We supply drives to builders of painting robots and paint pumps, who bolt them into their own machines. They work in solvent vapour, where an ordinary motor could set off the air around it. They need a flameproof AC servo motor, delivered with its power and feedback cables fitted. Both cables must leave to the same side, square to the shaft. A damaged cable must be changed on site with hand tools, without cutting a lead or disturbing winding or encoder.

We expect to sell 500 a year. The maker is an electric-motor works that buys its castings. Its winding machine's thinnest needle is 2 mm, and its lathes cannot turn work that is far out of balance.

| Item | Target or limit |
|---|---|
| Rated output | 460 W: 1.47 N m at 3000 rpm |
| Peak torque, top speed | 4.0 N m, 4000 rpm |
| Customer's drive | 200 V class, 4.2 A rated, 11.5 A peak |
| Feedback to the drive | 5 V; 1024 lines, index and commutation, all differential |
| Mounting | 80 mm square flange, four 6 mm holes on a 90 mm circle, pilot 70 h7 × 3 |
| Shaft end | 12 h6 × 18, tip 25 mm from the face, key 4 × 4 × 12 |
| Shaft load | 200 N across at mid-key, 70 N along |
| Cogging | 0.03 N m at most |
| Explosion protection | IEC 60079-1, group IIB; 10 bar inside |
| Outside surface | 135 °C at most; surroundings −20 to 40 °C |
| Length behind the face | 300 mm |
| Height above the axis | 190 mm |
| Reach from the axis to the cable's exit | 185 mm |
| Pull on a cable | 200 N |
| Mass without cables | 14 kg |
| Works cost | 900 euros |

**Design reasoning**

**What an explosion asks of the case**

Gas will get in and may ignite, so the case must hold 10 bar and cool whatever escapes. On the 64 mm front register, 10 bar pushes with 3.2 kN, or 0.8 kN on each of four M4 screws. That is easy. The joints are harder. Every fixed one needs a narrow path at least 12.5 mm long, and the turning shaft needs a gap of at most 0.4 mm over 25 mm, or 0.3 mm over 12.5 mm. These paths set the lengths of spigots, cap and bracket.

**Where the cables come out**

A single connection box would be cheaper. But the stator fills the frame's bore, so the encoder's leads cannot pass it. Power therefore leaves in front of the stator, and feedback leaves from the encoder housing.

Taking each cable straight into the motor would save the boxes, but changing one would open the motor. Instead, a potted brass bushing closes each chamber and carries a socket on top. The terminal box is the lid over plug and earth screw.

An upright cable entry is too tall. Pedestal 71, bushing and plug 36, packing seat 35 and gland 47 make 189 mm of the 190 allowed, before the cable has bent. An elbow box turns the cores inside and stays 168 mm above the axis. Box and gland are the same at both ends, so one pattern for each serves 1,000 castings a year. That helps the 900 euros.

**Torque from a 34 mm bore**

The rotor is 33 mm across and has eight poles. The stator has 12 teeth and a 70 mm stack. I estimate 0.37 N m per ampere in the air gap with warm magnets, so 4.2 A gives 1.55 N m. A 65 mm stack would give 1.44 and miss. At 4000 rpm the winding makes 0.37 × 419 / √3 = 90 V between lines, well inside a 200 V supply.

The magnets stand in two rows. Twelve teeth and eight poles cog every 15 degrees, so the second row is turned by half of that, 7.5 degrees. Both brass end plates are alike: their pockets lie 3.75 degrees off the notch, and face to face they produce the stagger. At 4000 rpm each 6.9 g magnet pulls outward with about 18 N. A 0.3 mm glass band holds it even if the glue fails, at about 2 MPa.

**A winding that a 2 mm needle can reach**

The slot mouth is 2.8 mm, and a 2.4 mm lane stays free between neighbouring coils. Each tooth takes 24 turns of 0.75 mm wire. A phase is about 16 m long and 0.85 Ω hot, so the copper loses 3 × 4.2² × 0.85 = 45 W. Polyester liners insulate the slots. A T-shaped laminate wedge then fills the needle's lane and parts the two phases.

At 70,000 sheets a year, a progressive die pays for the laminations. The two end insulators are moulded in glass-filled PBT. A thermal switch on a coil of each phase opens at 120 °C, below the surface limit.

**One shaft line through two narrow gaps**

The front bearing is a 6202 and locates the shaft. The rear one is a 6201, free to slide against a wave washer. Its 32 mm outside passes the 34 mm stator bore, so the rotor goes in as one unit; a second 6202, at 35 mm, would not pass.

With 200 N at mid-key, 36.5 mm ahead of the front bearing's centre and 151.5 mm between bearings, the front one carries 248 N. Bending there is 200 × 36.5 / 331 = 22 MPa.

The front flame gap is 0.30 mm on the diameter over 25.9 mm, in the bearing cap. The rear one is 0.25 mm over 13.9 mm, in the rear bracket. With h7 lands in H7 bores they reach 0.342 and 0.286 mm at most. The shaft must not rub either, so both brackets fit the frame with only 0.02 mm of nominal play.

**Iron, sand and cores**

An aluminium frame would be lighter, but the stator is shrunk in with 0.06 mm. Over a 70 K rise, aluminium would grow 0.05 mm more than the steel and nearly let go. The mass limit leaves room for grey iron.

Frame, brackets, housing, boxes and glands are sand cast, mostly with 1 degree of draft. The housing is open at both ends, which also supports its core. On the box foot, one bar carries two of the bolt lugs, so that they draw from the sand. The frame's pedestal throws it out of balance, so it stands still on the mill while both registers and the stator's seat are bored from one zero. Housing and boxes need the mill too. Cover and bearing cap are round and come from iron bar.

**Bushings and glands**

The front bushing also carries the protective earth into the frame. It is pressed in with 0.04 mm. Tolerances can take 0.018 mm of that and −20 °C another 0.012, so 0.01 mm is left and the contact stays tight.

In each gland, a rubber packing is squeezed from 21 to 18 mm for the seal. A separate hard ring under an M24 nut takes the cable's pull, so the pull does not work on the seal. The bore is 14.5 mm for both the 10 and the 12 mm cable; only the rubber parts differ.

**An encoder phased from behind**

The bought optical encoder gives 1024 lines, an index and commutation tracks for eight poles, but as open-collector signals. A small board behind it turns them into differential pairs. The encoder's body must be rotated until its U track matches the winding, with the board powered. The board therefore has notches through which the three cleats are screwed down.

The board's last plug can only be joined once the housing is on. A 48 mm hatch in the housing's end gives access, at the price of a cover and one more flame path.

**Assembly and service**

The wound stator goes into the heated frame from behind, with its leads laid ahead and drawn up into the pedestal. Rotor, cap, bearings and front bracket follow as one unit from the front. Then come rear bracket, encoder, board, housing and cover.

To change a cable, the fitter loosens the gland, unbolts and lifts the box, pulls one plug and undoes one earth screw. The plug is too big for the gland, so box and gland come off over the cable's free end, at the drive. The motor's chambers stay shut.

**Check against the brief**

- Mounting and shaft end: met, with flange 80, holes 6 on 90, pilot 70 h7 × 3, shaft 12 h6 × 18, tip at 25, key 4 × 4 × 12.
- Rated torque: to be tested; 1.55 N m estimated in the air gap against 1.47 at the shaft, a thin margin for friction and iron loss. Both must be worked out before release; above 0.08 N m, the stack must grow.
- Peak torque: to be tested; 4.17 N m estimated at 11.5 A, a little under 0.37 N m per ampere because the iron saturates.
- Speed: to be tested; 90 V at 4000 rpm.
- Customer's drive: to be tested, together with torque and speed.
- Feedback: signals met, with 1024 lines, index and commutation, all differential. The cable loses 0.2 V of the 5 V, so the encoder's lower limit must be checked against 4.8 V.
- Shaft load: met. At the circlip groove, 22 MPa times 4 for the notch makes 88, against about 250 for C45 in rotating bending. With the 70 N, the 6202 lasts some 100,000 hours at 3000 rpm.
- Cogging: to be tested; under 0.015 N m estimated.
- Group IIB: path lengths and gaps met, the shortest fixed path being 13.5 mm at the cap's rim; the explosion and 10 bar tests remain.
- Surface temperature: to be tested.
- Length 266 mm, height 168 mm, reach 164 mm: met.
- Cable pull: to be tested.
- Cable change on site, both exits on one side: met.
- Mass: 12 kg estimated, to be weighed.
- Cost: not costed; that must come before release. Shared boxes and glands, sand castings and bar-turned round parts serve it.

I accept some weak spots. The boxes and glands are about a third of the mass. The shrink fit can load the frame's wall to 0.06 / 66 × 110 GPa = 100 MPa if the stack does not give, far more than the explosion does. This one stays open: the iron's grade must be named, and the wall worked out for tightest fit, heat and explosion together. The seven front screws are sealed with resin, and four of them must be dug free before the rotor can be removed. Phasing the encoder takes skilled hand work on every motor.

design.py (build123d, millimetres) builds the pieces and their assembly, and ends with product, the parts list, where each made piece names the folder of its shop programs. Its other words: bodies: what moves as one, the first standing still; joins: how the copies of a body hold; joints: a tree, each at 0 in the pose drawn; cables: drawn only; order: each copy with the way it comes from, and how far; show: about six seconds of the product at work; stands: false if it is held, hung or bolted down; mounted: what a wall, door or bench holds; part_of: the larger machine; yearly: how many are made in a year; spec: the ratings, loads, sizes and flows of such a product; drives: what moves each axis; tolerances: datums, sizes and fits that matter, by piece. Part 1 of 3:

FILE: design.py
"""Flameproof AC servo motor, 500 W class, with two elbow terminal boxes and fixed cables."""

import functools
import itertools
import math

from build123d import *


# Shaft, brackets, frame and housing have the motor's axis as their y, with the flange's face at y = 0 and the boxes toward +z.
AXIS_HEIGHT = 40
DRAFT = 1  # degrees, on cast and moulded faces
SLOPE = math.tan(math.radians(DRAFT))
STOCK = 2  # on a casting's machined faces
BLEND = 2  # in a casting's inside corners
LEAD_IN = 0.5
DEBURR = 0.4  # chamfer on the machined edges that a hand meets
SPIGOT = 13  # with the flat face beside it, a fixed flame path of over 12.5, IEC 60079-1 group IIB
SPIGOT_PLAY = 0.06  # on the diameter
REGISTER_PLAY = 0.02  # of the two brackets in the frame: they set the shaft's line through its flame gaps
FRONT_GAP = 0.3  # flame gap round the shaft, on the diameter: 0.4 at most over 25
REAR_GAP = 0.25  # 0.3 at most over 12.5
PITCH = {3: 0.5, 4: 0.7, 5: 0.8, 24: 1.5}
SPARE_THREADS = 3  # past a screw's tip: the tap's lead of two, and the free one that IEC 60079-1 asks for
CLEARANCE_D = {3: 3.4, 4: 4.5, 5: 5.5}
COUNTERBORE_D = {4: 8, 5: 9.5}
SOCKET_HEAD = {3: (5.5, 2.5), 4: (7, 3), 5: (8.5, 4)}  # ISO 4762: head, key
PAN_HEAD = {3: (5.6, 2.4), 4: (8, 3.1)}  # ISO 7045: diameter, height
COUNTERSINK_D = 9  # ISO 10642 M4
LOCK_WASHER = {3: (3.1, 5.6, 1), 4: (4.1, 7, 1.2), 5: (5.1, 8.8, 1.6)}  # DIN 7980, drawn pressed flat
LOCK_THICK = {size: thick for size, (_, _, thick) in LOCK_WASHER.items()}
EARTH_WASHER = (4.3, 8, 0.5)  # ISO 7092 M4

# Front bracket: 80 mm servo flange, four holes on PCD 90, pilot 70 h7
FLANGE = 80
FLANGE_THICK = 8
FLANGE_CORNER_D = 104
MOUNT_HOLE_R = 45
MOUNT_HOLE_ANGLES = (45, 135, 225, 315)
MOUNT_HOLE_D = 6
PILOT_D = 70
PILOT_HIGH = 3
RECESS_D = 63
RECESS_FLOOR_Y = 1
BOSS_D = 34
BOSS_HIGH = 5
FACE_SCREW_R = 37.5
FACE_SCREW_ANGLES = (60, 150, 240, 330)
FACE_SCREW_PAD_D = 16
FACE_SCREW_Y = 5.5  # seat of the head
FACE_SCREW_LONG = 25
CAP_SCREW_R = 22.5
CAP_SCREW_ANGLES = (60, 180, 300)
CAP_SCREW_Y = 9
CAP_SCREW_LONG = 20
RESIN_HIGH = 1.5

# Front bearing, lip seal and inner cap
SEAL = (14, 26, 7)  # DIN 3761 B
SEAL_SEAT_Y = 7.5
SEAL_SHOULDER = (20, 2)  # bore and thickness
FRONT_BEARING = (15, 35, 11)  # 6202
FRONT_BEARING_Y = 12
BALL_D = 6
BALLS = 7
RING_WALL = 3.2
FRONT_RELIEF_D = 30  # clears the inner ring
CIRCLIP = (14.3, 1, 1.1, 3.6, 2.2, 1.7)  # DIN 471 15 x 1: groove, ring, groove's width, lug, back, eye
CAP_D = 55
CAP_PLAY = 0.03  # on the diameter: the rim centres the shaft's flame gap
CAP_RIM = 14.5  # a flame path by itself, with no flat face beside it
CAP_Y = FRONT_BEARING_Y + FRONT_BEARING[2]
CAP_NIP = 0.2  # the bearing stands proud of its seat, so that the cap clamps it
CAP_HUB_D = 28
CAP_LONG = 28
CAP_RELIEF = 1.5

# Frame
NECK_D = 78
NECK_SQUARE = 73
NECK_LUGS = 47  # across a pair of lugs
FRAME_FRONT_Y = 25
COLLAR_END_Y = 36
BARREL_D = 74
REAR_FLANGE_D = 94
REAR_FLANGE_Y = 162
FLANGE_ROOT_D = 77.8  # the cast ring that stays between barrel and flange
FRAME_REAR_Y = 170
PAD_X = -39.5
PAD_Y = (33, 96)
PAD_Z = (0.5, 36.5)
PEDESTAL_AF = 64
PEDESTAL_TOP = 71
BOX_Y = (70, 212)
FRONT_REGISTER_D = 64
REAR_REGISTER_D = 66.5
LEAD_WAY_D = 26  # cored
EARTH_SCREW_AT = (43, 130)  # radius and angle
EARTH_SCREW_LONG = 8

# Rear bracket, encoder housing and its cover
HOUSING_Y = 176
HOUSING_LUG_END_Y = 207
HOUSING_END_Y = 256
HOUSING_D = 70
HOUSING_WALL = 5
HOUSING_BORE = 58
HOUSING_LUG_D = 13
REAR_BOLT_R = 40.5
HOUSING_BOLT_ANGLES = (32, 148, 212, 328)  # tapped through the frame's flange, which is too thin for blind threads
HOUSING_BOLT_SEAT_Y = 200.5  # the heads are sunk in the lugs
HOUSING_BOLT_LONG = 40
BRACKET_SCREW_ANGLES = (55, 305)
BRACKET_SCREW_LONG = 12
REAR_NECK_D = 46
REAR_PEDESTAL_THICK = 20
REAR_BEARING = (12, 32, 10)  # 6201
REAR_BEARING_Y = 164
REAR_SEAT_D = REAR_BEARING[1] + 0.01  # the outer ring still floats when it is warm
REAR_RELIEF_D = 25
WAVE_WASHER = (26.4, 31.6, 0.4, 1.6)  # bore, outside, sheet, working height
WAVE_PRESSED = 0.3  # so much of its 0.9 of preload is drawn
REAR_HUB = (42, 162)  # diameter and front face
REAR_HOLLOW_D = 58
ENCODER_FACE_Y = 192
HATCH = (48, 15)  # in the housing's end, to reach the plugs: bore and length
COVER_THICK = 10
COVER_HOLLOW = (38, 16)  # diameter and depth
COVER_SCREW_R = 29
COVER_SCREW_ANGLES = (45, 135, 225, 315)
COVER_SCREW_SEAT = 4.5
COVER_SCREW_LONG = 12

# Stator: 12 slots, and on each tooth a needle-wound coil of 24 turns, 0.83 over the enamel, in layers of 9, 8, 5 and 2
STATOR_D = 66
STATOR_SHRINK = 0.06  # interference in the frame's fine-bored seat
STATOR_BORE = 34
STATOR_Y = 77
SHEET = 0.5
SHEETS = 140
STACK = SHEET * SHEETS
TEETH = 12
TOOTH_WIDE = 4.5
TOOTH_SPAN = (19, 29)  # parallel flanks, from the shoe to the yoke
SLOT_MOUTH = (18, 2.8)  # radius and width, for a winding needle of 2
NEEDLE_LANE = 2.4  # stays free between the two coils of a slot
SEPARATOR = 2.2  # the wedge's stem, which then parts these two phases
SLOT_CORNER_R = 0.3
LINER = 0.25
CREEPAGE = 2.5  # the liners stand so far out of the iron; from coil to iron along their lips it is 2.7
SADDLE_R = 1.25  # where the wire turns over a tooth's end
COIL_SPAN = (20, 28.5)
COIL_HEAD = 8
INSULATOR_D = 63
INSULATOR_HIGH = 8
INSULATOR_LIP = 1.5
STAR_CRIMP = (3.4, 5.4, 8)  # bore, outside, length
STAR_ANGLE = 41
STAR_LIFT = 2  # resin between the crimp and the coils
THERMAL_SWITCH = (7, 3.5)
THERMAL_SWITCH_ANGLES = (60, 90, 120)  # one on a coil of each phase
HEAD_RESIN = (37, 62, 7)  # on the front winding head: bore, outside, height
JUMPER = (1.3, 21.5, 2.3, 4.5)  # sleeved wire from coil to coil: diameter, first radius, step from phase to phase, height over the head
LEAD_EXIT = (29.3, 45, 2.5)  # the leads leave the resin's front face, and lie ahead of the stator as it goes into the frame: radius, slant, pitch

# Shaft: end 12 h6 x 18 up to a square shoulder, 25 from the flange's face, with a DIN 6885 key
SHAFT_END_D = 12
SHAFT_END_Y = -25
SHAFT_SHOULDER_Y = -7
KEY = (4, 12)  # square and length
KEYWAY_WIDE = KEY[0] - 0.02  # P9
KEYWAY_DEEP = 2.5
SHAFT_EDGE = 0.4
SHAFT_END_TAP = (4, 10)  # size, and its depth
CENTRE_HOLE = 1  # the 60 degree mouth of each end's thread is so much wider, DIN 332 form D
FRONT_LAND_D = 20  # also the 6202's shoulder, 19.2 at least
COLLAR = (23, 5)  # diameter and length
ROTOR_SEAT_D = 20
ROTOR_GRIP = 0.025  # interference of the ground seat in the honed yoke and plates
ROTOR_CIRCLIP = (19, 1.2, 1.3, 4, 2.6, 2)  # DIN 471 20 x 1.2
ROTOR_SEAT_PROUD = 3.5
REAR_SHOULDER_D = 17  # the 6201's shoulder, 16.2 at least
REAR_LAND_D = 11
BEARING_GRIP = 0.01  # m5

# Rotor: 8 poles in two rows. With this arc and stagger it cogs by less than 1% of its rated torque
ROTOR_D = 33
BAND_THICK = 0.3
YOKE_D = 26.4
ROTOR_PLATE_THICK = 4
POLES = 8
MAGNET_ARC = 35
MAGNET_LONG = 34.9
STAGGER = 180 / math.lcm(TEETH, POLES)  # between the rows: half a period of the cogging
POCKET_ARC = MAGNET_ARC + 0.4  # between two teeth of a rotor plate
POCKET_DEEP = 3
ROTOR_PIN = (2.5, 6, 1.5)  # clocks a plate to the keyway: diameter, length, and how far it stands out
ROTOR_PIN_HOLE_D = ROTOR_PIN[0] - 0.02
ROTOR_NOTCH_WIDE = ROTOR_PIN[0] + 0.05
GLUE = 0.06

# Encoder, size 15 resolver seat, and line driver board
ENCODER_D = 37
ENCODER_LONG = 26.5
ENCODER_NOSE = (22, 4.5)
ENCODER_HUB = (8, 12, 15, 23.4)  # bore, outside, depth of the bore, length
ENCODER_Y = 191.5
STUB_LONG = 14
ENCODER_SCREW_LONG = 16
RING = (24, 36.83, 3)
RING_SEAT = (36.9, 1.5)
RING_Y = ENCODER_FACE_Y - RING_SEAT[1]
RING_PIN = (4, 10, 15)  # diameter, length, radius
RING_PIN_HOLE_D = RING_PIN[0] - 0.02
RING_EDGE = 0.2
PIN_SLOT_PLAY = 0.2  # the encoder's own spring plunger takes it up
PLUNGER = (3, 7, 1.5, 7)  # thread, length, ball, and its place behind the encoder's nose
CLEAT_R = 22
CLEAT_ANGLES = (60, 180, 300)
CLEAT = (6.5, 9.5, 1.4, 1.5)  # body, flange, and their heights
CLEAT_SCREW_LONG = 8
STANDOFF_R = 23
STANDOFF_ANGLES = (30, 150, 210, 330)
STANDOFF = (5.5, 30, 6)  # across flats, height, stud
BOARD = (55, 36, 1.6)  # diameter, across its flats, thickness
BOARD_HOLE_D = 3.2
BOARD_NOTCH = 6.5  # over each cleat, for its screw and key
BOARD_Y = ENCODER_FACE_Y + STANDOFF[1]
ENCODER_SOCKET = (17.9, 4.5, 6, 3)  # JST PH, 8 ways: length, width, height, and how far its plug stands out
CABLE_SOCKET = (15.9, 5, 6.5, 3)  # JST PHD, 14 ways
ENCODER_SOCKET_AT = -12
CABLE_SOCKET_AT = 12
SOCKET_WALL = 0.6
SOCKET_FLOOR = 1.5
PLUG_KEY = 3

# Lead bushing, with the socket that the cable plugs into: origin on the pedestal's top
BUSHING_D = (30, 38)  # in the pedestal and in the box
BUSHING_GRIP = 0.04  # interference of its ground spigot in the pedestal
BUSHING_BORE = 16
BUSHING_GROOVE = (18, 3, -6)  # keys the resin: diameter, width, place
INNER_EARTH_R = 12
POWER_SOCKET = (13.8, 9.6, 12.8, 10)  # Molex Mini-Fit, 6 ways
FEEDBACK_SOCKET = (16, 8.3, 9.6, 3)  # JST PUD, 14 ways
POWER_LEADS = (5, 2.2, 4.2)  # count, diameter, pitch in the socket's two rows
SIGNAL_LEADS = (14, 1.2, 2)
LEAD_BEND = 3.3  # radius of a lead's bend, in diameters
TERMINAL = (4.3, 8, 0.75, 3.3, 6.5)  # hole, ring, sheet, barrel, its distance

# Terminal box, the lid over plug and earth screw: origin in the middle of its foot, arm toward -x
FOOT_THICK = 11
FOOT_LUG_TOP = 15
FOOT_LUG_WIDE = 20
FOOT_BOLT_R = 28.5
FOOT_BOLT_ANGLES = (0, 120, 240)
FOOT_BOLT_SEAT = 6.5
CASE_BOLT_LONG = 16
COLUMN_D = 51
COLUMN_FLAT = 23  # flats that clear the three bolts
DOME_Z = 47
ARM_Z = 39
ARM_D = 43
ARM_END_X = -117
ARM_ROOT_X = -20
ARM_LUG_END_X = -97
RIB_WIDE = 34
RIB_TOP = 67
RIB_CROWN_R = 60
RIB_END_X = -107
GUSSET = ((-86, 35), (-15, 0))  # the slope under the arm
HUMP_ANGLE = 45
HUMP_FACE = 27  # from the crossing of arm and column
HUMP_SPAN = (-5, 57)  # along its face, from the lower end to the peak
COLUMN_CORE_D = 34
ARM_CORE_D = 24
HUMP_CORE = (22, 8, 44)  # width, and span along the face
HUMP_WALL = 8

# Gland: origin on its joint face, nose toward +z
GLAND_BOLT_R = 24.5
GLAND_BOLT_ANGLES = (30, 150, 270)
GLAND_BOLT_SEAT = 3.4
GLAND_LUG_D = 15
GLAND_EAR = ((23.5, 21.2), (29.5, 12.5), (24, 1), (20, -2))
GLAND_FLANGE_THICK = 10
GLAND_TURNED_D = 61.5  # leaves a facet on each ear
NOSE_D = 38
GLAND_LONG = 47
PACKING_D = 28
PACKING_LONG = 18  # as squeezed
PACKING_SQUEEZE = 3
PACKING_BARREL = (24.6, 4)  # as moulded: diameter of its ends, length of its land
PACKING_WASHER_D = PACKING_D - 0.4
PACKING_WASHER_THICK = 2
CABLE_WAY_D = 14.5
CLAMP_SEAT_Z = 20
CLAMP_RING_LONG = 12
CLAMP_SQUEEZE = 1.4
CLAMP_NUT = (24, 12, 3)  # M24 x 1.5: thread, length, its pressing flange
CLAMP_NUT_SLOT = (3, 2.5)
PACKING_SEAT = SPIGOT + PACKING_LONG + 2 * PACKING_WASHER_THICK
CLAMP_BORE = CLAMP_NUT[0] - PITCH[24]

# Plates; their lettering is left off
PLATE_THICK = 0.5
PLATE_CORNER_R = 2
RATING_PLATE = (59, 33)
RATING_PLATE_AT = (64.5, 18.5)
RATING_PIN_SPAN = 53
WARNING_WIDE = 25
WARNING_PLATE = (26, -91)  # length and place
CAUTION_PLATE = (18, -68)
WARNING_PIN_ANGLE = 8.5  # each side of the rib's crest
PIN = (2, 4, 3.5, 1.2)  # ISO 8746: shank, length, head, its height
PIN_CLEARANCE_D = 2.3

# Cables
POWER_CABLE_D = 10
SIGNAL_CABLE_D = 12
GLASS_SLEEVE = (14.5, 18)
POWER_BEND = (14, 100, 14, 140)  # out of the gland, tight as coiled for shipping: radius, angle, straight run in the sleeve, roll about the gland's axis
SIGNAL_BEND = (15, 50, 6, 60)
TIE = (4.8, 1.3)
SLEEVE_TIE = (2.5, 1)


def polar(radius, angle):
    return radius * math.cos(math.radians(angle)), radius * math.sin(math.radians(angle))


def ring_of(radius, angles):
    return [polar(radius, a) for a in angles]


def evenly(count):
    return [360 * k / count for k in range(count)]


def across(y):
    """The plane across the motor's axis at y; it looks toward the shaft's end."""
    return Plane.XZ.offset(-y)


def rearward(y):
    """The same plane, looking toward the encoder."""
    return Plane((0, y, 0), (-1, 0, 0), (0, 1, 0))


def face_at(part, y):
    """The largest flat face across the motor's axis at y."""
    return part.faces().filter_by(Axis.Y).filter_by_position(Axis.Y, y - 0.01, y + 0.01).sort_by(SortBy.AREA)[-1]


def tap_depths(size, engaged):
    """Depth of the thread and of the drilled hole for a screw that goes in so far."""
    thread = engaged + SPARE_THREADS * PITCH[size]
    return thread, thread + 1.6 * PITCH[size]


def tapped_hole(size, engaged):
    """A blind thread at its major diameter, with the drilled hole and its point beyond; its mouth is at the origin, and it runs along -z."""
    thread, drilled = tap_depths(size, engaged)
    core = (size - PITCH[size]) / 2
    point = core / math.tan(math.radians(70))
    return revolve(half_section([(0, 0), (size / 2, 0), (size / 2, -thread), (core, -thread), (core, -drilled), (0, -drilled - point)], Plane.XZ), Axis.Z, mode=Mode.PRIVATE)


def broken(corners):
    """The points of a contour; a corner with a third number is chamfered by so much."""
    points = []
    for k, (r, s, *chamfered) in enumerate(corners):
        if not chamfered:
            points.append((r, s))
            continue
        for r1, s1, *_ in (corners[k - 1], corners[(k + 1) % len(corners)]):
            share = chamfered[0] / math.hypot(r1 - r, s1 - s)
            points.append((r + (r1 - r) * share, s + (s1 - s) * share))
    return points


def half_section(corners, plane=Plane.XY):
    """The face that a round piece is revolved from: (radius, place along the axis)."""
    return Face(Wire.make_polygon([plane.from_local_coords(p) for p in broken(corners)]))


def ring_section(bore, outside, long, edge=0.0):
    """The half section of a plain ring along z."""
    edges = (edge,) if edge else ()
    return half_section([(r, z, *edges) for r, z in ((bore / 2, 0), (outside / 2, 0), (outside / 2, long), (bore / 2, long))], Plane.XZ)


UP = (Align.CENTER, Align.CENTER, Align.MIN)
DOWN = (Align.CENTER, Align.CENTER, Align.MAX)
HUMP_WAY = Vector(polar(1, HUMP_ANGLE)[0], 0, polar(1, HUMP_ANGLE)[1])
HUMP_PLANE = Plane(Vector(0, 0, ARM_Z) + HUMP_WAY * HUMP_FACE, (0, 1, 0), HUMP_WAY)  # its y runs up to the peak
ARM_END = Plane((ARM_END_X, 0, ARM_Z), (0, -1, 0), (-1, 0, 0))  # where the gland sits on the box
PAD_FACE = Plane((PAD_X, *RATING_PLATE_AT), (0, -1, 0), (-1, 0, 0))
RATING_PINS = [(side * RATING_PIN_SPAN / 2, 0) for side in (-1, 1)]


def on_crown(angle, lift=0.0):
    """A place on the crowned top of the rib, seen from its crest."""
    return Pos(0, 0, -RIB_CROWN_R) * Rot(angle, 0, 0) * Pos(0, 0, RIB_CROWN_R + lift)


def warning_pins(lift=0.0):
    return [Pos(x, 0, RIB_TOP) * on_crown(side * WARNING_PIN_ANGLE, lift) for _, x in (WARNING_PLATE, CAUTION_PLATE) for side in (-1, 1)]


# ---- The flameproof case: grey iron castings


def neck_section():
    """Round, with eight lugs that leave the corners free for the mounting bolts."""
    with BuildSketch(mode=Mode.PRIVATE) as neck:
        Circle(NECK_D / 2)
        RectangleRounded(NECK_SQUARE, NECK_LUGS, 1)
        RectangleRounded(NECK_LUGS, NECK_SQUARE, 1)
    return neck.sketch


def flange_section():
    with BuildSketch(mode=Mode.PRIVATE) as flange:
        Rectangle(FLANGE, FLANGE)
        Circle(FLANGE_CORNER_D / 2, mode=Mode.INTERSECT)
        fillet(flange.vertices(), 6)
    return flange.sketch


def recess_section():
    with BuildSketch(mode=Mode.PRIVATE) as recess:
        Circle(RECESS_D / 2)
        with Locations(*ring_of(FACE_SCREW_R, FACE_SCREW_ANGLES)):
            Circle(FACE_SCREW_PAD_D / 2, mode=Mode.SUBTRACT)
        fillet(recess.vertices(), 3)
    return recess.sketch


def rear_flange_section():
    with BuildSketch(mode=Mode.PRIVATE) as flange:
        Circle(REAR_FLANGE_D / 2)
        Rectangle(FLANGE, FLANGE, mode=Mode.INTERSECT)
    return flange.sketch


def hexagon():
    """Pedestal and foot."""
    with BuildSketch(mode=Mode.PRIVATE) as outline:
        RegularPolygon(PEDESTAL_AF / 2, 6, major_radius=False)
        fillet(outline.vertices(), 2)
    return outline.sketch


def gland_section():
    """The outline that gland and arm share: two ears above and a lug below."""
    with BuildSketch(mode=Mode.PRIVATE) as outline:
        Polygon((0, ARM_D / 2 + 0.1), *[(-x, y) for x, y in GLAND_EAR], *GLAND_EAR[::-1], align=None)
        fillet([v for v in outline.vertices() if abs(v.X) > ARM_D / 2], 3)
        Circle(ARM_D / 2)
        with Locations((0, -GLAND_BOLT_R / 2)):
            SlotCenterToCenter(GLAND_BOLT_R, GLAND_LUG_D, rotation=90)
        fillet([v for v in outline.vertices() if math.isclose(abs(v.X), GLAND_LUG_D / 2, abs_tol=0.01) and v.Y > -GLAND_BOLT_R + 1], 3)
    return outline.sketch


def drafted(plane, low, high):
    """The room between two cast faces that lean in from the parting: the plane's x is the pull, and low and high lie along its y."""
    far = FLANGE
    with BuildPart(mode=Mode.PRIVATE) as room:
        with BuildSketch(plane):
            Polygon((-far, low + SLOPE * far), (0, low), (far, low + SLOPE * far), (far, high - SLOPE * far), (0, high), (-far, high - SLOPE * far), align=None)
        extrude(amount=2 * HOUSING_END_Y, both=True)
    return room.part


def pedestal(y, foot):
    """Under a terminal box, with stock on top; parted at x = 0."""
    crown = SLOPE * PEDESTAL_AF / 4
    with BuildPart(mode=Mode.PRIVATE) as block:
        with BuildSketch() as outline:
            corners = ring_of(PEDESTAL_AF / math.sqrt(3), evenly(6))
            Polygon(*corners[:2], (0, PEDESTAL_AF / 2 + 1.2 * crown), *corners[2:5], (0, -PEDESTAL_AF / 2 - 1.2 * crown), corners[5], align=None)
            fillet([v for v in outline.vertices() if abs(v.X) > 1], 2)
        extrude(amount=2 * PEDESTAL_TOP)
        add(drafted(Plane.XZ, foot, PEDESTAL_TOP + STOCK + 0.5), mode=Mode.INTERSECT)
    return Pos(0, y, 0) * block.part


RECESS_SLOPE = math.tan(math.radians(2 * DRAFT))
BOSS_TIP_R = BOSS_D / 2 - RECESS_SLOPE * (RECESS_FLOOR_Y + BOSS_HIGH)
FRONT_SPIGOT_D = FRONT_REGISTER_D - REGISTER_PLAY
FRONT_SPIGOT_END_Y = FRAME_FRONT_Y + SPIGOT
FRONT_BRACKET_BORE = [
    (SEAL[1] / 2, -BOSS_HIGH, 2 * LEAD_IN), (SEAL[1] / 2, SEAL_SEAT_Y), (SEAL_SHOULDER[0] / 2, SEAL_SEAT_Y),
    (SEAL_SHOULDER[0] / 2, SEAL_SEAT_Y + SEAL_SHOULDER[1]), (FRONT_RELIEF_D / 2, SEAL_SEAT_Y + SEAL_SHOULDER[1]),
    (FRONT_RELIEF_D / 2, FRONT_BEARING_Y), (FRONT_BEARING[1] / 2, FRONT_BEARING_Y), (FRONT_BEARING[1] / 2, CAP_Y - CAP_NIP, LEAD_IN),
    (CAP_D / 2, CAP_Y - CAP_NIP), (CAP_D / 2, FRONT_SPIGOT_END_Y, LEAD_IN),
]


def bore_section(bore, mouth=2):
    """The half section of a stepped bore, from the corners of its wall."""
    (r0, s0, *_), (r1, s1, *_) = bore[0], bore[-1]
    return [(0, s0), (r0 + mouth, s0), *bore, (r1 + mouth, s1), (0, s1)]


def front_bracket_casting(stock=0.0):
    with BuildPart(mode=Mode.PRIVATE) as bracket:
        with BuildSketch(across(FLANGE_THICK)):
            add(flange_section())
        extrude(amount=FLANGE_THICK + stock, taper=DRAFT)
        with BuildSketch(rearward(FLANGE_THICK)):
            add(neck_section())
        extrude(amount=FRAME_FRONT_Y - FLANGE_THICK + stock, taper=DRAFT)
        lean = 0.3 * stock
        revolve(half_section([(0, -PILOT_HIGH - stock), (PILOT_D / 2 + stock, -PILOT_HIGH - stock, 0.3), (PILOT_D / 2 + stock + lean, 0), (0, 0)]), Axis.Y)
        revolve(half_section([(0, FRAME_FRONT_Y), (FRONT_SPIGOT_D / 2 + stock + lean, FRAME_FRONT_Y), (FRONT_SPIGOT_D / 2 + stock, FRONT_SPIGOT_END_Y + stock, LEAD_IN), (0, FRONT_SPIGOT_END_Y + stock)]), Axis.Y)
        with BuildSketch(across(RECESS_FLOOR_Y)):
            add(recess_section())
        extrude(amount=RECESS_FLOOR_Y + BOSS_HIGH + stock, taper=-2 * DRAFT, mode=Mode.SUBTRACT)
        with BuildSketch(across(RECESS_FLOOR_Y)):
            Circle(BOSS_D / 2)
        extrude(amount=RECESS_FLOOR_Y + BOSS_HIGH + stock, taper=2 * DRAFT)
        fillet([e for e in bracket.edges() if math.isclose(e.center().Y, RECESS_FLOOR_Y, abs_tol=0.01)], 1)
    return bracket.part


def make_front_bracket():
    with BuildPart() as bracket:
        add(front_bracket_casting())
        chamfer(face_at(bracket, 0).outer_wire().edges(), DEBURR)
        chamfer(face_at(bracket, -PILOT_HIGH).inner_wires()[0].edges(), DEBURR)
        boss_edge = [(BOSS_TIP_R - DEBURR, -BOSS_HIGH), (BOSS_TIP_R + DEBURR, -BOSS_HIGH), (BOSS_TIP_R + DEBURR, 2 * DEBURR - BOSS_HIGH)]
        revolve(half_section(boss_edge), Axis.Y, mode=Mode.SUBTRACT)
        revolve(half_section(bore_section(FRONT_BRACKET_BORE)), Axis.Y, mode=Mode.SUBTRACT)
        with Locations(across(0)), Locations(*ring_of(MOUNT_HOLE_R, MOUNT_HOLE_ANGLES)):
            CounterSinkHole(MOUNT_HOLE_D / 2, MOUNT_HOLE_D / 2 + DEBURR, FLANGE_THICK, 90)
        for radius, angles, seat in ((FACE_SCREW_R, FACE_SCREW_ANGLES, FACE_SCREW_Y), (CAP_SCREW_R, CAP_SCREW_ANGLES, CAP_SCREW_Y)):
            with Locations(across(-BOSS_HIGH)), Locations(*ring_of(radius, angles)):
                CounterBoreHole(CLEARANCE_D[4] / 2, COUNTERBORE_D[4] / 2, seat + BOSS_HIGH, BOSS_HIGH + FRAME_FRONT_Y)
    return bracket.part


def frame_casting():
    """Parted at x = 0."""
    with BuildPart(mode=Mode.PRIVATE) as collar:
        with BuildSketch(across(COLLAR_END_Y + 1)):
            add(neck_section())
        extrude(amount=2 * (COLLAR_END_Y - FRAME_FRONT_Y))
        add(drafted(Plane.XY, FRAME_FRONT_Y - STOCK - 0.5, COLLAR_END_Y + 0.5), mode=Mode.INTERSECT)
        with BuildSketch(across(BOX_Y[0])):  # on top it runs into the pedestal
            with Locations((0, BARREL_D / 3)):
                Rectangle(NECK_LUGS - 4, NECK_D, align=(Align.CENTER, Align.MIN))
            add(neck_section(), mode=Mode.INTERSECT)
        extrude(amount=BOX_Y[0] - FRAME_FRONT_Y)
    with BuildPart(mode=Mode.PRIVATE) as flange:
        with BuildSketch(rearward(REAR_FLANGE_Y - 2 * STOCK)):
            add(rear_flange_section())
        extrude(amount=FRAME_REAR_Y - REAR_FLANGE_Y + 4 * STOCK)
        add(drafted(Plane.XY, REAR_FLANGE_Y - STOCK - 0.5, FRAME_REAR_Y + STOCK + 0.5), mode=Mode.INTERSECT)
        add(drafted(Plane.XZ, -FLANGE / 2, FLANGE / 2), mode=Mode.INTERSECT)
    block = pedestal(BOX_Y[0], 0)
    with BuildPart(mode=Mode.PRIVATE) as frame:
        with BuildSketch(across(FRAME_FRONT_Y)):
            Circle(BARREL_D / 2)
        extrude(amount=FRAME_FRONT_Y - FRAME_REAR_Y)
        add(flange.part)
        fillet(frame.edges(Select.NEW), BLEND)
        add(block)
        fillet(frame.edges(Select.NEW), BLEND)
        with BuildSketch(Plane(origin=(PAD_X, sum(PAD_Y) / 2, sum(PAD_Z) / 2), x_dir=(0, 1, 0), z_dir=(1, 0, 0))):
            RectangleRounded(PAD_Y[1] - PAD_Y[0], PAD_Z[1] - PAD_Z[0], 1.5)
        extrude(amount=-PAD_X, taper=-DRAFT)
        add(collar.part)
    return frame.part


STATOR_LEAD_IN = (REAR_REGISTER_D - STATOR_D) / 2
FRAME_BORE = [
    (FRONT_REGISTER_D / 2, FRAME_FRONT_Y, LEAD_IN), (FRONT_REGISTER_D / 2, STATOR_Y), (STATOR_D / 2, STATOR_Y), (STATOR_D / 2, STATOR_Y + STACK + 1),
    (REAR_REGISTER_D / 2, STATOR_Y + STACK + 1 + STATOR_LEAD_IN), (REAR_REGISTER_D / 2, FRAME_REAR_Y, LEAD_IN),
]
FOOT_BOLT_IN = CASE_BOLT_LONG - FOOT_BOLT_SEAT  # the case's bolts must not bottom even without their washers
GLAND_BOLT_IN = CASE_BOLT_LONG - GLAND_BOLT_SEAT
COVER_SCREW_IN = COVER_SCREW_LONG - COVER_SCREW_SEAT
FACE_SCREW_IN = FACE_SCREW_Y + FACE_SCREW_LONG - FRAME_FRONT_Y
PIN_HOLE_DEEP = PIN[1] + 0.5


def pedestal_holes():
    """The bushing's seat and the three threads for a box, from the middle of the pedestal's top."""
    with BuildPart(mode=Mode.PRIVATE) as holes:
        revolve(half_section([(0, 0), (BUSHING_D[0] / 2 + LEAD_IN, 0), (BUSHING_D[0] / 2, -LEAD_IN), (BUSHING_D[0] / 2, -SPIGOT - 1), (0, -SPIGOT - 1)], Plane.XZ), Axis.Z)
        thread = tapped_hole(5, FOOT_BOLT_IN)
        with Locations(*ring_of(FOOT_BOLT_R, FOOT_BOLT_ANGLES)):
            add(thread)
    return holes.part


def make_frame():
    seat, thread = pedestal_holes(), tapped_hole(4, FACE_SCREW_IN)
    with BuildPart() as frame:
        add(frame_casting())
        split(bisect_by=rearward(FRAME_FRONT_Y))
        split(bisect_by=across(FRAME_REAR_Y))
        split(bisect_by=Plane.XY.offset(PEDESTAL_TOP), keep=Keep.BOTTOM)
        with BuildSketch(across(REAR_FLANGE_Y)):  # the rear flange's front is milled, for the earth screw
            Circle(REAR_FLANGE_D / 2 + 1)
            Circle(FLANGE_ROOT_D / 2, mode=Mode.SUBTRACT)
        extrude(amount=3 * STOCK, mode=Mode.SUBTRACT)
        chamfer(face_at(frame, REAR_FLANGE_Y).outer_wire().edges(), DEBURR)
        revolve(half_section(bore_section(FRAME_BORE)), Axis.Y, mode=Mode.SUBTRACT)
        with Locations((0, BOX_Y[0], PEDESTAL_TOP)):
            Hole(LEAD_WAY_D / 2, PEDESTAL_TOP)
            add(seat, mode=Mode.SUBTRACT)
        with Locations(across(FRAME_FRONT_Y)), Locations(*ring_of(FACE_SCREW_R, FACE_SCREW_ANGLES)):
            add(thread, mode=Mode.SUBTRACT)
        with BuildSketch(across(FRAME_REAR_Y)):
            with Locations(*ring_of(REAR_BOLT_R, HOUSING_BOLT_ANGLES)):
                Circle(5 / 2)
            with Locations(*ring_of(REAR_BOLT_R, BRACKET_SCREW_ANGLES), polar(*EARTH_SCREW_AT)):
                Circle(4 / 2)
        extrude(amount=FRAME_REAR_Y - REAR_FLANGE_Y + 3 * STOCK, mode=Mode.SUBTRACT)
        with Locations(PAD_FACE), Locations(*RATING_PINS):
            Hole(PIN[0] / 2, PIN_HOLE_DEEP)
    return frame.part


REAR_SPIGOT_D = REAR_REGISTER_D - REGISTER_PLAY
REAR_SPIGOT_Y = FRAME_REAR_Y - SPIGOT
HOUSING_SPIGOT_D = HOUSING_BORE - SPIGOT_PLAY
WAVE_SEAT_Y = REAR_BEARING_Y + REAR_BEARING[2] + WAVE_WASHER[3]
REAR_BRACKET_BORE = [
    (REAR_SEAT_D / 2, REAR_HUB[1], LEAD_IN), (REAR_SEAT_D / 2, WAVE_SEAT_Y), (REAR_RELIEF_D / 2, WAVE_SEAT_Y), (REAR_RELIEF_D / 2, WAVE_SEAT_Y + 1),
    (REAR_LAND_D / 2, WAVE_SEAT_Y + 1), (REAR_LAND_D / 2, RING_Y), (RING_SEAT[0] / 2, RING_Y), (RING_SEAT[0] / 2, ENCODER_FACE_Y, 0.3),
]
CLEAT_TOP_Y = RING_Y + RING[2] + CLEAT[3]


def rear_bracket_casting(stock=0.0):
    with BuildPart(mode=Mode.PRIVATE) as bracket:
        with BuildSketch(across(HOUSING_Y + stock)):
            add(rear_flange_section())
        extrude(amount=HOUSING_Y - FRAME_REAR_Y + 2 * stock, taper=DRAFT)
        lean = 0.3 * stock
        revolve(half_section([(0, REAR_SPIGOT_Y - stock), (REAR_SPIGOT_D / 2 + stock, REAR_SPIGOT_Y - stock, LEAD_IN), (REAR_SPIGOT_D / 2 + stock + lean, FRAME_REAR_Y), (0, FRAME_REAR_Y)]), Axis.Y)
        revolve(half_section([(0, HOUSING_Y), (HOUSING_SPIGOT_D / 2 + stock + lean, HOUSING_Y), (HOUSING_SPIGOT_D / 2 + stock, ENCODER_FACE_Y + stock, LEAD_IN), (0, ENCODER_FACE_Y + stock)]), Axis.Y)
        with BuildSketch() as hollow:  # round the hub, clear of the winding's head
            mouth, floor = REAR_SPIGOT_Y - 3, FRAME_REAR_Y - 1
            Polygon((0, mouth), (REAR_HOLLOW_D / 2, mouth), (REAR_HOLLOW_D / 2 - 1, floor), (REAR_HUB[0] / 2 + 0.5, floor), (REAR_HUB[0] / 2, REAR_HUB[1] - stock), (0, REAR_HUB[1] - stock), align=None)
            fillet(hollow.vertices().group_by(Axis.Y)[-1], 2.5)
        revolve(axis=Axis.Y, mode=Mode.SUBTRACT)
    return bracket.part


def make_rear_bracket():
    thread = tapped_hole(3, STANDOFF[2])
    with BuildPart() as bracket:
        add(rear_bracket_casting())
        chamfer(face_at(bracket, HOUSING_Y).outer_wire().edges(), DEBURR)
        revolve(half_section(bore_section(REAR_BRACKET_BORE)), Axis.Y, mode=Mode.SUBTRACT)
        with Locations(*[rearward(HOUSING_Y).location * Pos(-x, z) for x, z in ring_of(REAR_BOLT_R, HOUSING_BOLT_ANGLES)]):
            Hole(CLEARANCE_D[5] / 2, HOUSING_Y - FRAME_REAR_Y)
        with Locations(*[rearward(HOUSING_Y).location * Pos(-x, z) for x, z in ring_of(REAR_BOLT_R, BRACKET_SCREW_ANGLES)]):
            CounterSinkHole(CLEARANCE_D[4] / 2, COUNTERSINK_D / 2 + 0.2, HOUSING_Y - FRAME_REAR_Y, 90)
        with Locations(*[rearward(ENCODER_FACE_Y).location * Pos(-x, z) for x, z in ring_of(CLEAT_R, CLEAT_ANGLES) + ring_of(STANDOFF_R, STANDOFF_ANGLES)]):
            add(thread, mode=Mode.SUBTRACT)
    return bracket.part


HOUSING_SEAT_END_Y = ENCODER_FACE_Y + 2


def housing_casting():
    """Parted at x = 0."""
    with BuildPart(mode=Mode.PRIVATE) as flange:
        with BuildSketch(rearward(HOUSING_Y - 2 * STOCK)):
            Circle(NECK_D / 2)
            bolt_x, bolt_z = polar(REAR_BOLT_R, HOUSING_BOLT_ANGLES[0])
            half = HOUSING_LUG_D / 2
            with Locations(*ring_of(REAR_BOLT_R, HOUSING_BOLT_ANGLES)):
                Circle(half)
            with Locations((0, bolt_z), (0, -bolt_z)):
                Polygon((-bolt_x, -half), (0, -half - SLOPE * bolt_x), (bolt_x, -half), (bolt_x, half), (0, half + SLOPE * bolt_x), (-bolt_x, half), align=None)
            Rectangle(FLANGE, FLANGE, mode=Mode.INTERSECT)
        extrude(amount=HOUSING_LUG_END_Y - HOUSING_Y + 4 * STOCK)
        add(drafted(Plane.XY, HOUSING_Y - STOCK - 0.5, HOUSING_LUG_END_Y), mode=Mode.INTERSECT)
    block = pedestal(BOX_Y[1], PEDESTAL_TOP - REAR_PEDESTAL_THICK)
    with BuildPart(mode=Mode.PRIVATE) as housing:
        with BuildSketch(rearward(HOUSING_Y)):
            Circle(HOUSING_D / 2)
        extrude(amount=HOUSING_END_Y - HOUSING_Y + 2 * STOCK)
        add(drafted(Plane.XY, 0, HOUSING_END_Y + STOCK + 0.5), mode=Mode.INTERSECT)
        with Locations((0, BOX_Y[1], PEDESTAL_TOP / 2)):
            Cylinder(REAR_NECK_D / 2, PEDESTAL_TOP)
        fillet(housing.edges(Select.NEW), 2 * BLEND)
        add(block)
        fillet(housing.edges(Select.NEW), BLEND)
        add(flange.part)
    return housing.part


def housing_room(stock=0.0):
    """The cored chamber for encoder and board, open at both ends, and the way up to the box."""
    with BuildPart(mode=Mode.PRIVATE) as room:
        mouth, inner, hatch, end = HOUSING_BORE / 2 - stock, HOUSING_D / 2 - HOUSING_WALL, HATCH[0] / 2 - stock, HOUSING_END_Y - HATCH[1]
        with BuildSketch() as section:
            Polygon(
                (0, HOUSING_Y), (mouth, HOUSING_Y), (mouth, HOUSING_SEAT_END_Y), (inner, HOUSING_SEAT_END_Y), (inner, end), (hatch, end),
                (hatch, HOUSING_END_Y), (0, HOUSING_END_Y), align=None,
            )
            fillet(section.vertices().group_by(Axis.X)[-1].sort_by(Axis.Y)[-1], 3)
        revolve(axis=Axis.Y)
        with Locations((0, BOX_Y[1], PEDESTAL_TOP / 2)):
            Cylinder(LEAD_WAY_D / 2, PEDESTAL_TOP)
    return room.part


def make_encoder_housing():
    seat, thread = pedestal_holes(), tapped_hole(4, COVER_SCREW_IN)
    with BuildPart() as housing:
        add(housing_casting())
        split(bisect_by=rearward(HOUSING_Y))
        split(bisect_by=across(HOUSING_END_Y))
        split(bisect_by=Plane.XY.offset(PEDESTAL_TOP), keep=Keep.BOTTOM)
        add(housing_room(), mode=Mode.SUBTRACT)
        for mouth, bore in ((across(HOUSING_Y), HOUSING_BORE), (rearward(HOUSING_END_Y), HATCH[0])):
            with Locations(mouth):
                Cone(bore / 2, bore / 2 + LEAD_IN, LEAD_IN, align=DOWN, mode=Mode.SUBTRACT)
        with Locations(rearward(HOUSING_END_Y)), Locations(*ring_of(COVER_SCREW_R, COVER_SCREW_ANGLES)):
            add(thread, mode=Mode.SUBTRACT)
        with Locations((0, BOX_Y[1], PEDESTAL_TOP)):
            add(seat, mode=Mode.SUBTRACT)
        with Locations(rearward(HOUSING_LUG_END_Y)), Locations(*ring_of(REAR_BOLT_R, HOUSING_BOLT_ANGLES)):
            CounterBoreHole(CLEARANCE_D[5] / 2, COUNTERBORE_D[5] / 2, HOUSING_LUG_END_Y - HOUSING_BOLT_SEAT_Y, HOUSING_LUG_END_Y - HOUSING_Y)
    return housing.part


@functools.cache
def box_casting():
    """Parted at y = 0."""
    with BuildPart(mode=Mode.PRIVATE) as tube:
        with BuildSketch(ARM_END):
            Circle(ARM_D / 2)
        extrude(amount=ARM_END_X - ARM_ROOT_X)
        chamfer(tube.edges().sort_by(Axis.X)[-1], 6)
        fillet(tube.edges().filter_by(GeomType.CIRCLE).sort_by(Axis.X)[1], 6)
    with BuildPart(mode=Mode.PRIVATE) as ears:
        with BuildSketch(ARM_END):
            add(gland_section())
        extrude(amount=ARM_END_X - ARM_LUG_END_X)
        fillet(ears.faces().sort_by(Axis.X)[-1].edges(), 2)
    with BuildPart(mode=Mode.PRIVATE) as lugs:
        with BuildSketch():
            with Locations((FOOT_BOLT_R, 0)):
                Rectangle(FOOT_BOLT_R, FOOT_LUG_WIDE)
            with Locations((1 - FOOT_BOLT_R / 2, 0)):  # one bar carries the other two lugs, so that they draw from the sand
                half, long = FOOT_LUG_WIDE / 2 - 1, PEDESTAL_AF
                Polygon((half, long), (half + SLOPE * long, 0), (half, -long), (-half, -long), (-half - SLOPE * long, 0), (-half, long), align=None)
            add(hexagon(), mode=Mode.INTERSECT)
        extrude(amount=2 * FOOT_LUG_TOP)
        add(drafted(Plane.YZ, -STOCK, FOOT_LUG_TOP), mode=Mode.INTERSECT)
    with BuildPart(mode=Mode.PRIVATE) as foot:
        with BuildSketch():
            add(hexagon())
        extrude(amount=2 * FOOT_THICK)
        add(drafted(Plane.YZ, -STOCK, FOOT_THICK), mode=Mode.INTERSECT)
        fillet(rim(foot.faces().sort_by(Axis.Z)[-2:]), 1.5)
    with BuildPart(mode=Mode.PRIVATE) as box:
        with BuildSketch(Plane.YZ):  # the rib, crowned on top
            with Locations((0, RIB_TOP - RIB_CROWN_R)):
                Circle(RIB_CROWN_R)
            Rectangle(RIB_WIDE, 2 * RIB_TOP, align=(Align.CENTER, Align.MIN), mode=Mode.INTERSECT)
        extrude(amount=RIB_END_X)
        add(drafted(Plane((GUSSET[1][0], 0, GUSSET[1][1]), (0, -1, 0), (GUSSET[1][0] - GUSSET[0][0], 0, GUSSET[1][1] - GUSSET[0][1])), -HOUSING_END_Y, 0), mode=Mode.INTERSECT)
        fillet([e for e in box.edges() if e.center().X < -1 and 1 < e.center().Z and (abs(e.center().Y) > RIB_WIDE / 3 or e.center().Z > RIB_TOP - 2)], 3)
        add(tube.part)
        fillet(box.edges(Select.NEW), 3)
        with BuildSketch(HUMP_PLANE.offset(HUMP_FACE)):
            with Locations((0, sum(HUMP_SPAN) / 2)):
                SlotOverall(HUMP_SPAN[1] - HUMP_SPAN[0], RIB_WIDE, rotation=90)
        extrude(amount=-3 * HUMP_FACE)
        with BuildSketch(Plane.XZ):  # column and dome
            Rectangle(COLUMN_D / 2, DOME_Z, align=Align.MIN)
            with Locations((0, DOME_Z)):
                Circle(COLUMN_D / 2)
            split(bisect_by=Plane.YZ)
        revolve(axis=Axis.Z)
        fillet([e for e in box.edges(Select.NEW) if e.center().Z > 1], 3)
        add(drafted(Plane(HUMP_PLANE.origin, (0, 1, 0), -HUMP_PLANE.y_dir), -HOUSING_END_Y, 0), mode=Mode.INTERSECT)
        fillet(rim(box.faces().sort_by(Axis((0, 0, 0), HUMP_WAY))[-2:]), 4)
        revolve(column_foot(), Axis.Z)
        with BuildSketch(Plane.XY.offset(FOOT_THICK - 1)):  # room for the bolts and their key
            with PolarLocations(COLUMN_FLAT, len(FOOT_BOLT_ANGLES)):
                Polygon((0, 0), (-SLOPE * COLUMN_D / 2, -COLUMN_D / 2), (10, -COLUMN_D / 2), (10, COLUMN_D / 2), (-SLOPE * COLUMN_D / 2, COLUMN_D / 2), align=None)
            with Locations((-COLUMN_D / 2, 0)):
                Rectangle(COLUMN_D, RIB_WIDE, mode=Mode.SUBTRACT)
            with Locations((ARM_ROOT_X - COLUMN_D / 2, 0)):
                Rectangle(COLUMN_D, 2 * COLUMN_D, mode=Mode.SUBTRACT)
        extrude(amount=RIB_TOP, mode=Mode.SUBTRACT)
        add(foot.part)
        add(lugs.part)
        fillet([e for e in box.edges(Select.NEW) if e.center().X > 0 and e.center().Z > FOOT_LUG_TOP - 1], BLEND)
        add(ears.part)
        fillet(box.edges(Select.NEW), 0.7 * BLEND)
    return box.part


def rim(faces):
    """The edges round two faces that meet at the parting."""
    return [e for face in faces for e in face.edges() if e.bounding_box().size.Y > 0.01 or abs(e.center().Y) > 0.01]


def column_foot(blend=3):
    """The blend between column and foot, as a half section."""
    r, low = COLUMN_D / 2, FOOT_THICK - 0.6
    with BuildSketch(Plane.XZ, mode=Mode.PRIVATE) as flare:
        Rectangle(r + blend, low + blend, align=Align.MIN)
        with Locations((r + blend, low + blend)):
            Circle(blend, mode=Mode.SUBTRACT)
    return flare.sketch

@functools.cache
def box_room():
    """The cored way from the foot to the gland, and the chamber in the hump, where the cores turn the corner."""
    with BuildPart(mode=Mode.PRIVATE) as room:
        Cylinder(COLUMN_CORE_D / 2, DOME_Z + COLUMN_CORE_D / 2 - 4, align=(Align.CENTER, Align.CENTER, Align.MIN))
        fillet(room.edges().sort_by(Axis.Z)[-1], COLUMN_CORE_D / 2 - 2)
        with BuildSketch(ARM_END):
            Circle(ARM_CORE_D / 2)
        extrude(amount=ARM_END_X)
        with BuildSketch(HUMP_PLANE.offset(-HUMP_WALL)):
            with Locations((0, sum(HUMP_CORE[1:]) / 2)):
                SlotOverall(HUMP_CORE[2] - HUMP_CORE[1], HUMP_CORE[0], rotation=90)
        chamber = extrude(amount=-3 * HUMP_FACE, mode=Mode.PRIVATE)
        add(chamber.split(Plane.XY.offset(ARM_Z)))
    return room.part


def make_terminal_box():
    thread = tapped_hole(5, GLAND_BOLT_IN)
    with BuildPart() as box:
        add(box_casting())
        add(box_room(), mode=Mode.SUBTRACT)
        seat = BUSHING_D[1] / 2
        revolve(half_section([(0, 0), (seat + LEAD_IN, 0), (seat, LEAD_IN), (seat, SPIGOT + 0.5), (0, SPIGOT + 0.5)], Plane.XZ), Axis.Z, mode=Mode.SUBTRACT)
        with Locations((0, 0, FOOT_LUG_TOP)), Locations(*ring_of(FOOT_BOLT_R, FOOT_BOLT_ANGLES)):
            CounterBoreHole(CLEARANCE_D[5] / 2, COUNTERBORE_D[5] / 2, FOOT_LUG_TOP - FOOT_BOLT_SEAT, FOOT_LUG_TOP)
        with Locations(ARM_END):
            CounterSinkHole(PACKING_D / 2, PACKING_D / 2 + LEAD_IN, PACKING_SEAT, 90)
            with Locations(*ring_of(GLAND_BOLT_R, GLAND_BOLT_ANGLES)):
                add(thread, mode=Mode.SUBTRACT)
        with Locations(*warning_pins()):
            Hole(PIN[0] / 2, PIN_HOLE_DEEP)
    return box.part


GLAND_SPIGOT_D = PACKING_D - SPIGOT_PLAY
NOSE_TIP_R = NOSE_D / 2 - 1.2 * SLOPE * (GLAND_LONG - GLAND_FLANGE_THICK)
CLAMP_NUT_Z = CLAMP_SEAT_Z + CLAMP_RING_LONG
CLAMP_THREAD_Z = CLAMP_NUT_Z - 3
GLAND_BORE = [
    (CABLE_WAY_D / 2, -SPIGOT, LEAD_IN), (CABLE_WAY_D / 2, CLAMP_SEAT_Z), (CLAMP_BORE / 2, CLAMP_SEAT_Z), (CLAMP_BORE / 2, CLAMP_THREAD_Z),
    (CLAMP_NUT[0] / 2, CLAMP_THREAD_Z), (CLAMP_NUT[0] / 2, GLAND_LONG, LEAD_IN),
]


def gland_casting(stock=0.0):
    with BuildPart(mode=Mode.PRIVATE) as gland:
        with BuildSketch(Plane.XY.offset(-stock)):
            add(gland_section())
        extrude(amount=GLAND_FLANGE_THICK + stock, taper=DRAFT)
        with BuildSketch(Plane.XZ) as nose:
            root, shoulder = NOSE_D / 2, NOSE_D / 2 + 2.1
            Polygon((0, 1), (shoulder, 1), (shoulder, GLAND_FLANGE_THICK), (root, GLAND_FLANGE_THICK), (NOSE_TIP_R, GLAND_LONG + stock), (0, GLAND_LONG + stock), align=None)
            fillet([v for v in nose.vertices() if math.isclose(v.X, root)], 2)
        revolve(axis=Axis.Z)
        revolve(half_section([(0, 0), (GLAND_SPIGOT_D / 2 + 1.3 * stock, 0), (GLAND_SPIGOT_D / 2 + stock, -SPIGOT - stock, LEAD_IN), (0, -SPIGOT - stock)], Plane.XZ), Axis.Z)
    return gland.part


def make_gland():
    with BuildPart() as gland:
        add(gland_casting())
        chamfer(gland.edges().sort_by(Axis.Z)[-1], LEAD_IN)
        Cylinder(GLAND_TURNED_D / 2, 4 * GLAND_LONG, mode=Mode.INTERSECT)
        revolve(half_section(bore_section(GLAND_BORE), Plane.XZ), Axis.Z, mode=Mode.SUBTRACT)
        with Locations((0, 0, GLAND_FLANGE_THICK + 2)), Locations(*ring_of(GLAND_BOLT_R, GLAND_BOLT_ANGLES)):
            CounterBoreHole(CLEARANCE_D[5] / 2, COUNTERBORE_D[5] / 2, GLAND_FLANGE_THICK + 2 - GLAND_BOLT_SEAT, GLAND_FLANGE_THICK + 2)
    return gland.part


# ---- Turned pieces: each contour is (radius, place along the axis), with a chamfer as third number

CAP_OUTSIDE = [
    (CAP_D / 2 - CAP_PLAY / 2, 0, LEAD_IN), (CAP_D / 2 - CAP_PLAY / 2, CAP_RIM, LEAD_IN), (CAP_HUB_D / 2, CAP_RIM), (CAP_HUB_D / 2, CAP_LONG, LEAD_IN),
]
CAP_BORE = [(FRONT_RELIEF_D / 2, 0), (FRONT_RELIEF_D / 2, CAP_RELIEF), (FRONT_LAND_D / 2, CAP_RELIEF, 0.3), (FRONT_LAND_D / 2, CAP_LONG, 0.3)]
CAP_SCREW_IN = CAP_SCREW_Y + CAP_SCREW_LONG - CAP_Y


def make_bearing_cap():
    """Clamps the front bearing's outer ring, and forms the flame paths to bracket and shaft."""
    thread = tapped_hole(4, CAP_SCREW_IN)
    with BuildPart() as cap:
        revolve(half_section(CAP_OUTSIDE + CAP_BORE[::-1]), Axis.Y)
        with Locations(across(0)), Locations(*ring_of(CAP_SCREW_R, CAP_SCREW_ANGLES)):
            add(thread, mode=Mode.SUBTRACT)
    return cap.part


COVER_OUTSIDE = [
    (HATCH[0] / 2 - SPIGOT_PLAY / 2, -SPIGOT, LEAD_IN), (HATCH[0] / 2 - SPIGOT_PLAY / 2, 0), (HOUSING_D / 2, 0, LEAD_IN), (HOUSING_D / 2, COVER_THICK, 2 * LEAD_IN),
]
COVER_FLOOR = COVER_HOLLOW[1] - SPIGOT
COVER_BORE = [(COVER_HOLLOW[0] / 2, -SPIGOT, LEAD_IN), (COVER_HOLLOW[0] / 2, COVER_FLOOR)]


def make_rear_cover():
    """Closes the encoder housing once its leads are plugged in; the joint face is at z = 0."""
    with BuildPart() as cover:
        revolve(half_section([(0, COVER_FLOOR), *COVER_BORE[::-1], *COVER_OUTSIDE, (0, COVER_THICK)], Plane.XZ), Axis.Z)
        with Locations((0, 0, COVER_THICK)), Locations(*ring_of(COVER_SCREW_R, COVER_SCREW_ANGLES)):
            CounterBoreHole(CLEARANCE_D[4] / 2, COUNTERBORE_D[4] / 2, COVER_THICK - COVER_SCREW_SEAT, COVER_THICK)
        chamfer([wire.edge() for wire in cover.faces().sort_by(Axis.Z)[-1].inner_wires()], DEBURR)
    return cover.part


ROTOR_Y = STATOR_Y - ROTOR_PLATE_THICK
ROTOR_LONG = STACK + 2 * ROTOR_PLATE_THICK
ROTOR_END_Y = ROTOR_Y + ROTOR_LONG
GROOVES = [(CIRCLIP[0], FRONT_BEARING_Y - CIRCLIP[2], FRONT_BEARING_Y), (ROTOR_CIRCLIP[0], ROTOR_END_Y, ROTOR_END_Y + ROTOR_CIRCLIP[2])]  # diameter, from, to
JOURNAL_Y = SEAL_SEAT_Y + LEAD_IN
ROTOR_PIN_Y = (ROTOR_Y + ROTOR_PLATE_THICK / 2, ROTOR_END_Y - ROTOR_PLATE_THICK / 2)
ROTOR_PIN_IN = ROTOR_PIN[1] - ROTOR_PIN[2]
STUB_END_Y = ENCODER_Y + STUB_LONG
FRONT_JOURNAL_D = FRONT_BEARING[0] + BEARING_GRIP
REAR_JOURNAL_D = REAR_BEARING[0] + BEARING_GRIP
STUB_D = ENCODER_HUB[0] - 0.02
ENCODER_SCREW_Y = ENCODER_Y + ENCODER_HUB[3]
STUB_TAP = (3, ENCODER_SCREW_LONG - LOCK_THICK[3] - ENCODER_SCREW_Y + STUB_END_Y)
SHAFT_STEPS = [  # diameter, from, to
    (SHAFT_END_D, SHAFT_END_Y, SHAFT_SHOULDER_Y),
    (SEAL[0], SHAFT_SHOULDER_Y, JOURNAL_Y),
    (FRONT_JOURNAL_D, JOURNAL_Y, CAP_Y),
    (FRONT_LAND_D - FRONT_GAP, CAP_Y, ROTOR_Y - COLLAR[1]),
    (COLLAR[0], ROTOR_Y - COLLAR[1], ROTOR_Y),
    (ROTOR_SEAT_D + ROTOR_GRIP, ROTOR_Y, ROTOR_END_Y + ROTOR_SEAT_PROUD),
    (REAR_SHOULDER_D, ROTOR_END_Y + ROTOR_SEAT_PROUD, REAR_BEARING_Y),
    (REAR_JOURNAL_D, REAR_BEARING_Y, REAR_BEARING_Y + REAR_BEARING[2] + 1),
    (REAR_LAND_D - REAR_GAP, REAR_BEARING_Y + REAR_BEARING[2] + 1, ENCODER_Y),
    (STUB_D, ENCODER_Y, STUB_END_Y),
]


def shaft_contour(steps):
    """The corners of a stepped shaft: a lead-in on each step's free edge, and a plain cone where the step is low."""
    corners = [(steps[0][0] / 2, steps[0][1], SHAFT_EDGE)]
    for (d, _, y), (next_d, *_) in zip(steps, steps[1:]):
        rise = (next_d - d) / 2
        if abs(rise) < 2 * SHAFT_EDGE:
            corners += [(d / 2, y + min(rise, 0)), (next_d / 2, y + max(rise, 0))]
        else:
            corners += [(d / 2, y), (next_d / 2, y, SHAFT_EDGE)] if rise > 0 else [(d / 2, y, SHAFT_EDGE), (next_d / 2, y)]
    return corners + [(steps[-1][0] / 2, steps[-1][2], SHAFT_EDGE)]


def make_shaft():
    ends = [(across(SHAFT_END_Y), *SHAFT_END_TAP), (rearward(STUB_END_Y), *STUB_TAP)]
    with BuildPart() as shaft:
        revolve(half_section([(0, SHAFT_END_Y), *shaft_contour(SHAFT_STEPS), (0, STUB_END_Y)]), Axis.Y)
        with BuildSketch():  # circlip grooves
            for d, start, end in GROOVES:
                with Locations((d / 2, start)):
                    Rectangle(2, end - start, align=Align.MIN)
        revolve(axis=Axis.Y, mode=Mode.SUBTRACT)
        with BuildSketch(Plane.XY.offset(SHAFT_END_D / 2 - KEYWAY_DEEP)):
            with Locations((0, SHAFT_END_Y)):
                SlotCenterToCenter(2 * KEY[1], KEYWAY_WIDE, rotation=90)
        extrude(amount=KEYWAY_DEEP + 1, mode=Mode.SUBTRACT)
        with Locations(*[(0, y, ROTOR_SEAT_D / 2 + 1) for y in ROTOR_PIN_Y]):
            Hole(ROTOR_PIN_HOLE_D / 2, ROTOR_PIN_IN + 1 + LEAD_IN)
        for end, size, engaged in ends:
            thread = tapped_hole(size, engaged)
            with Locations(end):
                add(thread, mode=Mode.SUBTRACT)
                CounterSinkHole(size / 2 - 1, (size + CENTRE_HOLE) / 2, size, 60)
    return shaft.part


def make_ring(bore, outside, long, edge=0.0):
    with BuildPart() as ring:
        revolve(ring_section(bore, outside, long, edge), Axis.Z)
    return ring.part


MAGNET_D = ROTOR_D - 2 * BAND_THICK
ROTOR_YOKE = (ROTOR_SEAT_D, YOKE_D, STACK, LEAD_IN)
PLATE_HIGH = ROTOR_PLATE_THICK + POCKET_DEEP
PLATE_OUTSIDE = [(MAGNET_D / 2, 0, 0.3), (MAGNET_D / 2, PLATE_HIGH, 0.3)]
PLATE_BORE = [(YOKE_D / 2 + 0.1, PLATE_HIGH, 0.3), (YOKE_D / 2 + 0.1, ROTOR_PLATE_THICK), (ROTOR_SEAT_D / 2, ROTOR_PLATE_THICK, 0.3), (ROTOR_SEAT_D / 2, 0, 0.3)]
POCKET_ANGLES = [a + STAGGER / 2 for a in evenly(POLES)]
NOTCH_R = ROTOR_SEAT_D / 2 + ROTOR_PIN[2]


def make_rotor_yoke():
    return make_ring(*ROTOR_YOKE)


def make_rotor_plate():
    """Its teeth space one row of magnets, and it takes the balancing cuts. The pockets lie half the stagger off its notch, so two plates face to face stagger the rows."""
    with BuildPart() as plate:
        revolve(half_section(PLATE_OUTSIDE + PLATE_BORE, Plane.XZ), Axis.Z)
        with BuildSketch(Plane.XY.offset(ROTOR_PLATE_THICK)):
            with PolarLocations(0, POLES, POCKET_ANGLES[0]):
                Polygon(*ring_of(MAGNET_D, (-POCKET_ARC / 2, POCKET_ARC / 2)), *ring_of(NOTCH_R, (POCKET_ARC / 2, -POCKET_ARC / 2)), align=None)
        extrude(amount=POCKET_DEEP, mode=Mode.SUBTRACT)
        with BuildSketch():
            with Locations((0, NOTCH_R / 2)):
                SlotCenterToCenter(NOTCH_R, ROTOR_NOTCH_WIDE, rotation=90)
        extrude(amount=ROTOR_PLATE_THICK, mode=Mode.SUBTRACT)
    return plate.part


def make_encoder_ring():
    with BuildPart() as ring:
        revolve(ring_section(*RING, RING_EDGE), Axis.Z)
        with Locations((0, RING_PIN[2], RING[2])):
            Hole(RING_PIN_HOLE_D / 2, RING[2])
    return ring.part


BUSHING_OUTSIDE = [
    (BUSHING_D[0] / 2 + BUSHING_GRIP / 2, -SPIGOT, LEAD_IN), (BUSHING_D[0] / 2 + BUSHING_GRIP / 2, 0), (BUSHING_D[1] / 2 - SPIGOT_PLAY / 2, 0), (BUSHING_D[1] / 2 - SPIGOT_PLAY / 2, SPIGOT, LEAD_IN),
]
INNER_EARTH_IN = EARTH_SCREW_LONG - TERMINAL[2] - LOCK_THICK[4]


def bushing_groove():
    d, wide, z = BUSHING_GROOVE
    return half_section([(0, z), (d / 2, z), (d / 2, z + wide), (0, z + wide)], Plane.XZ)
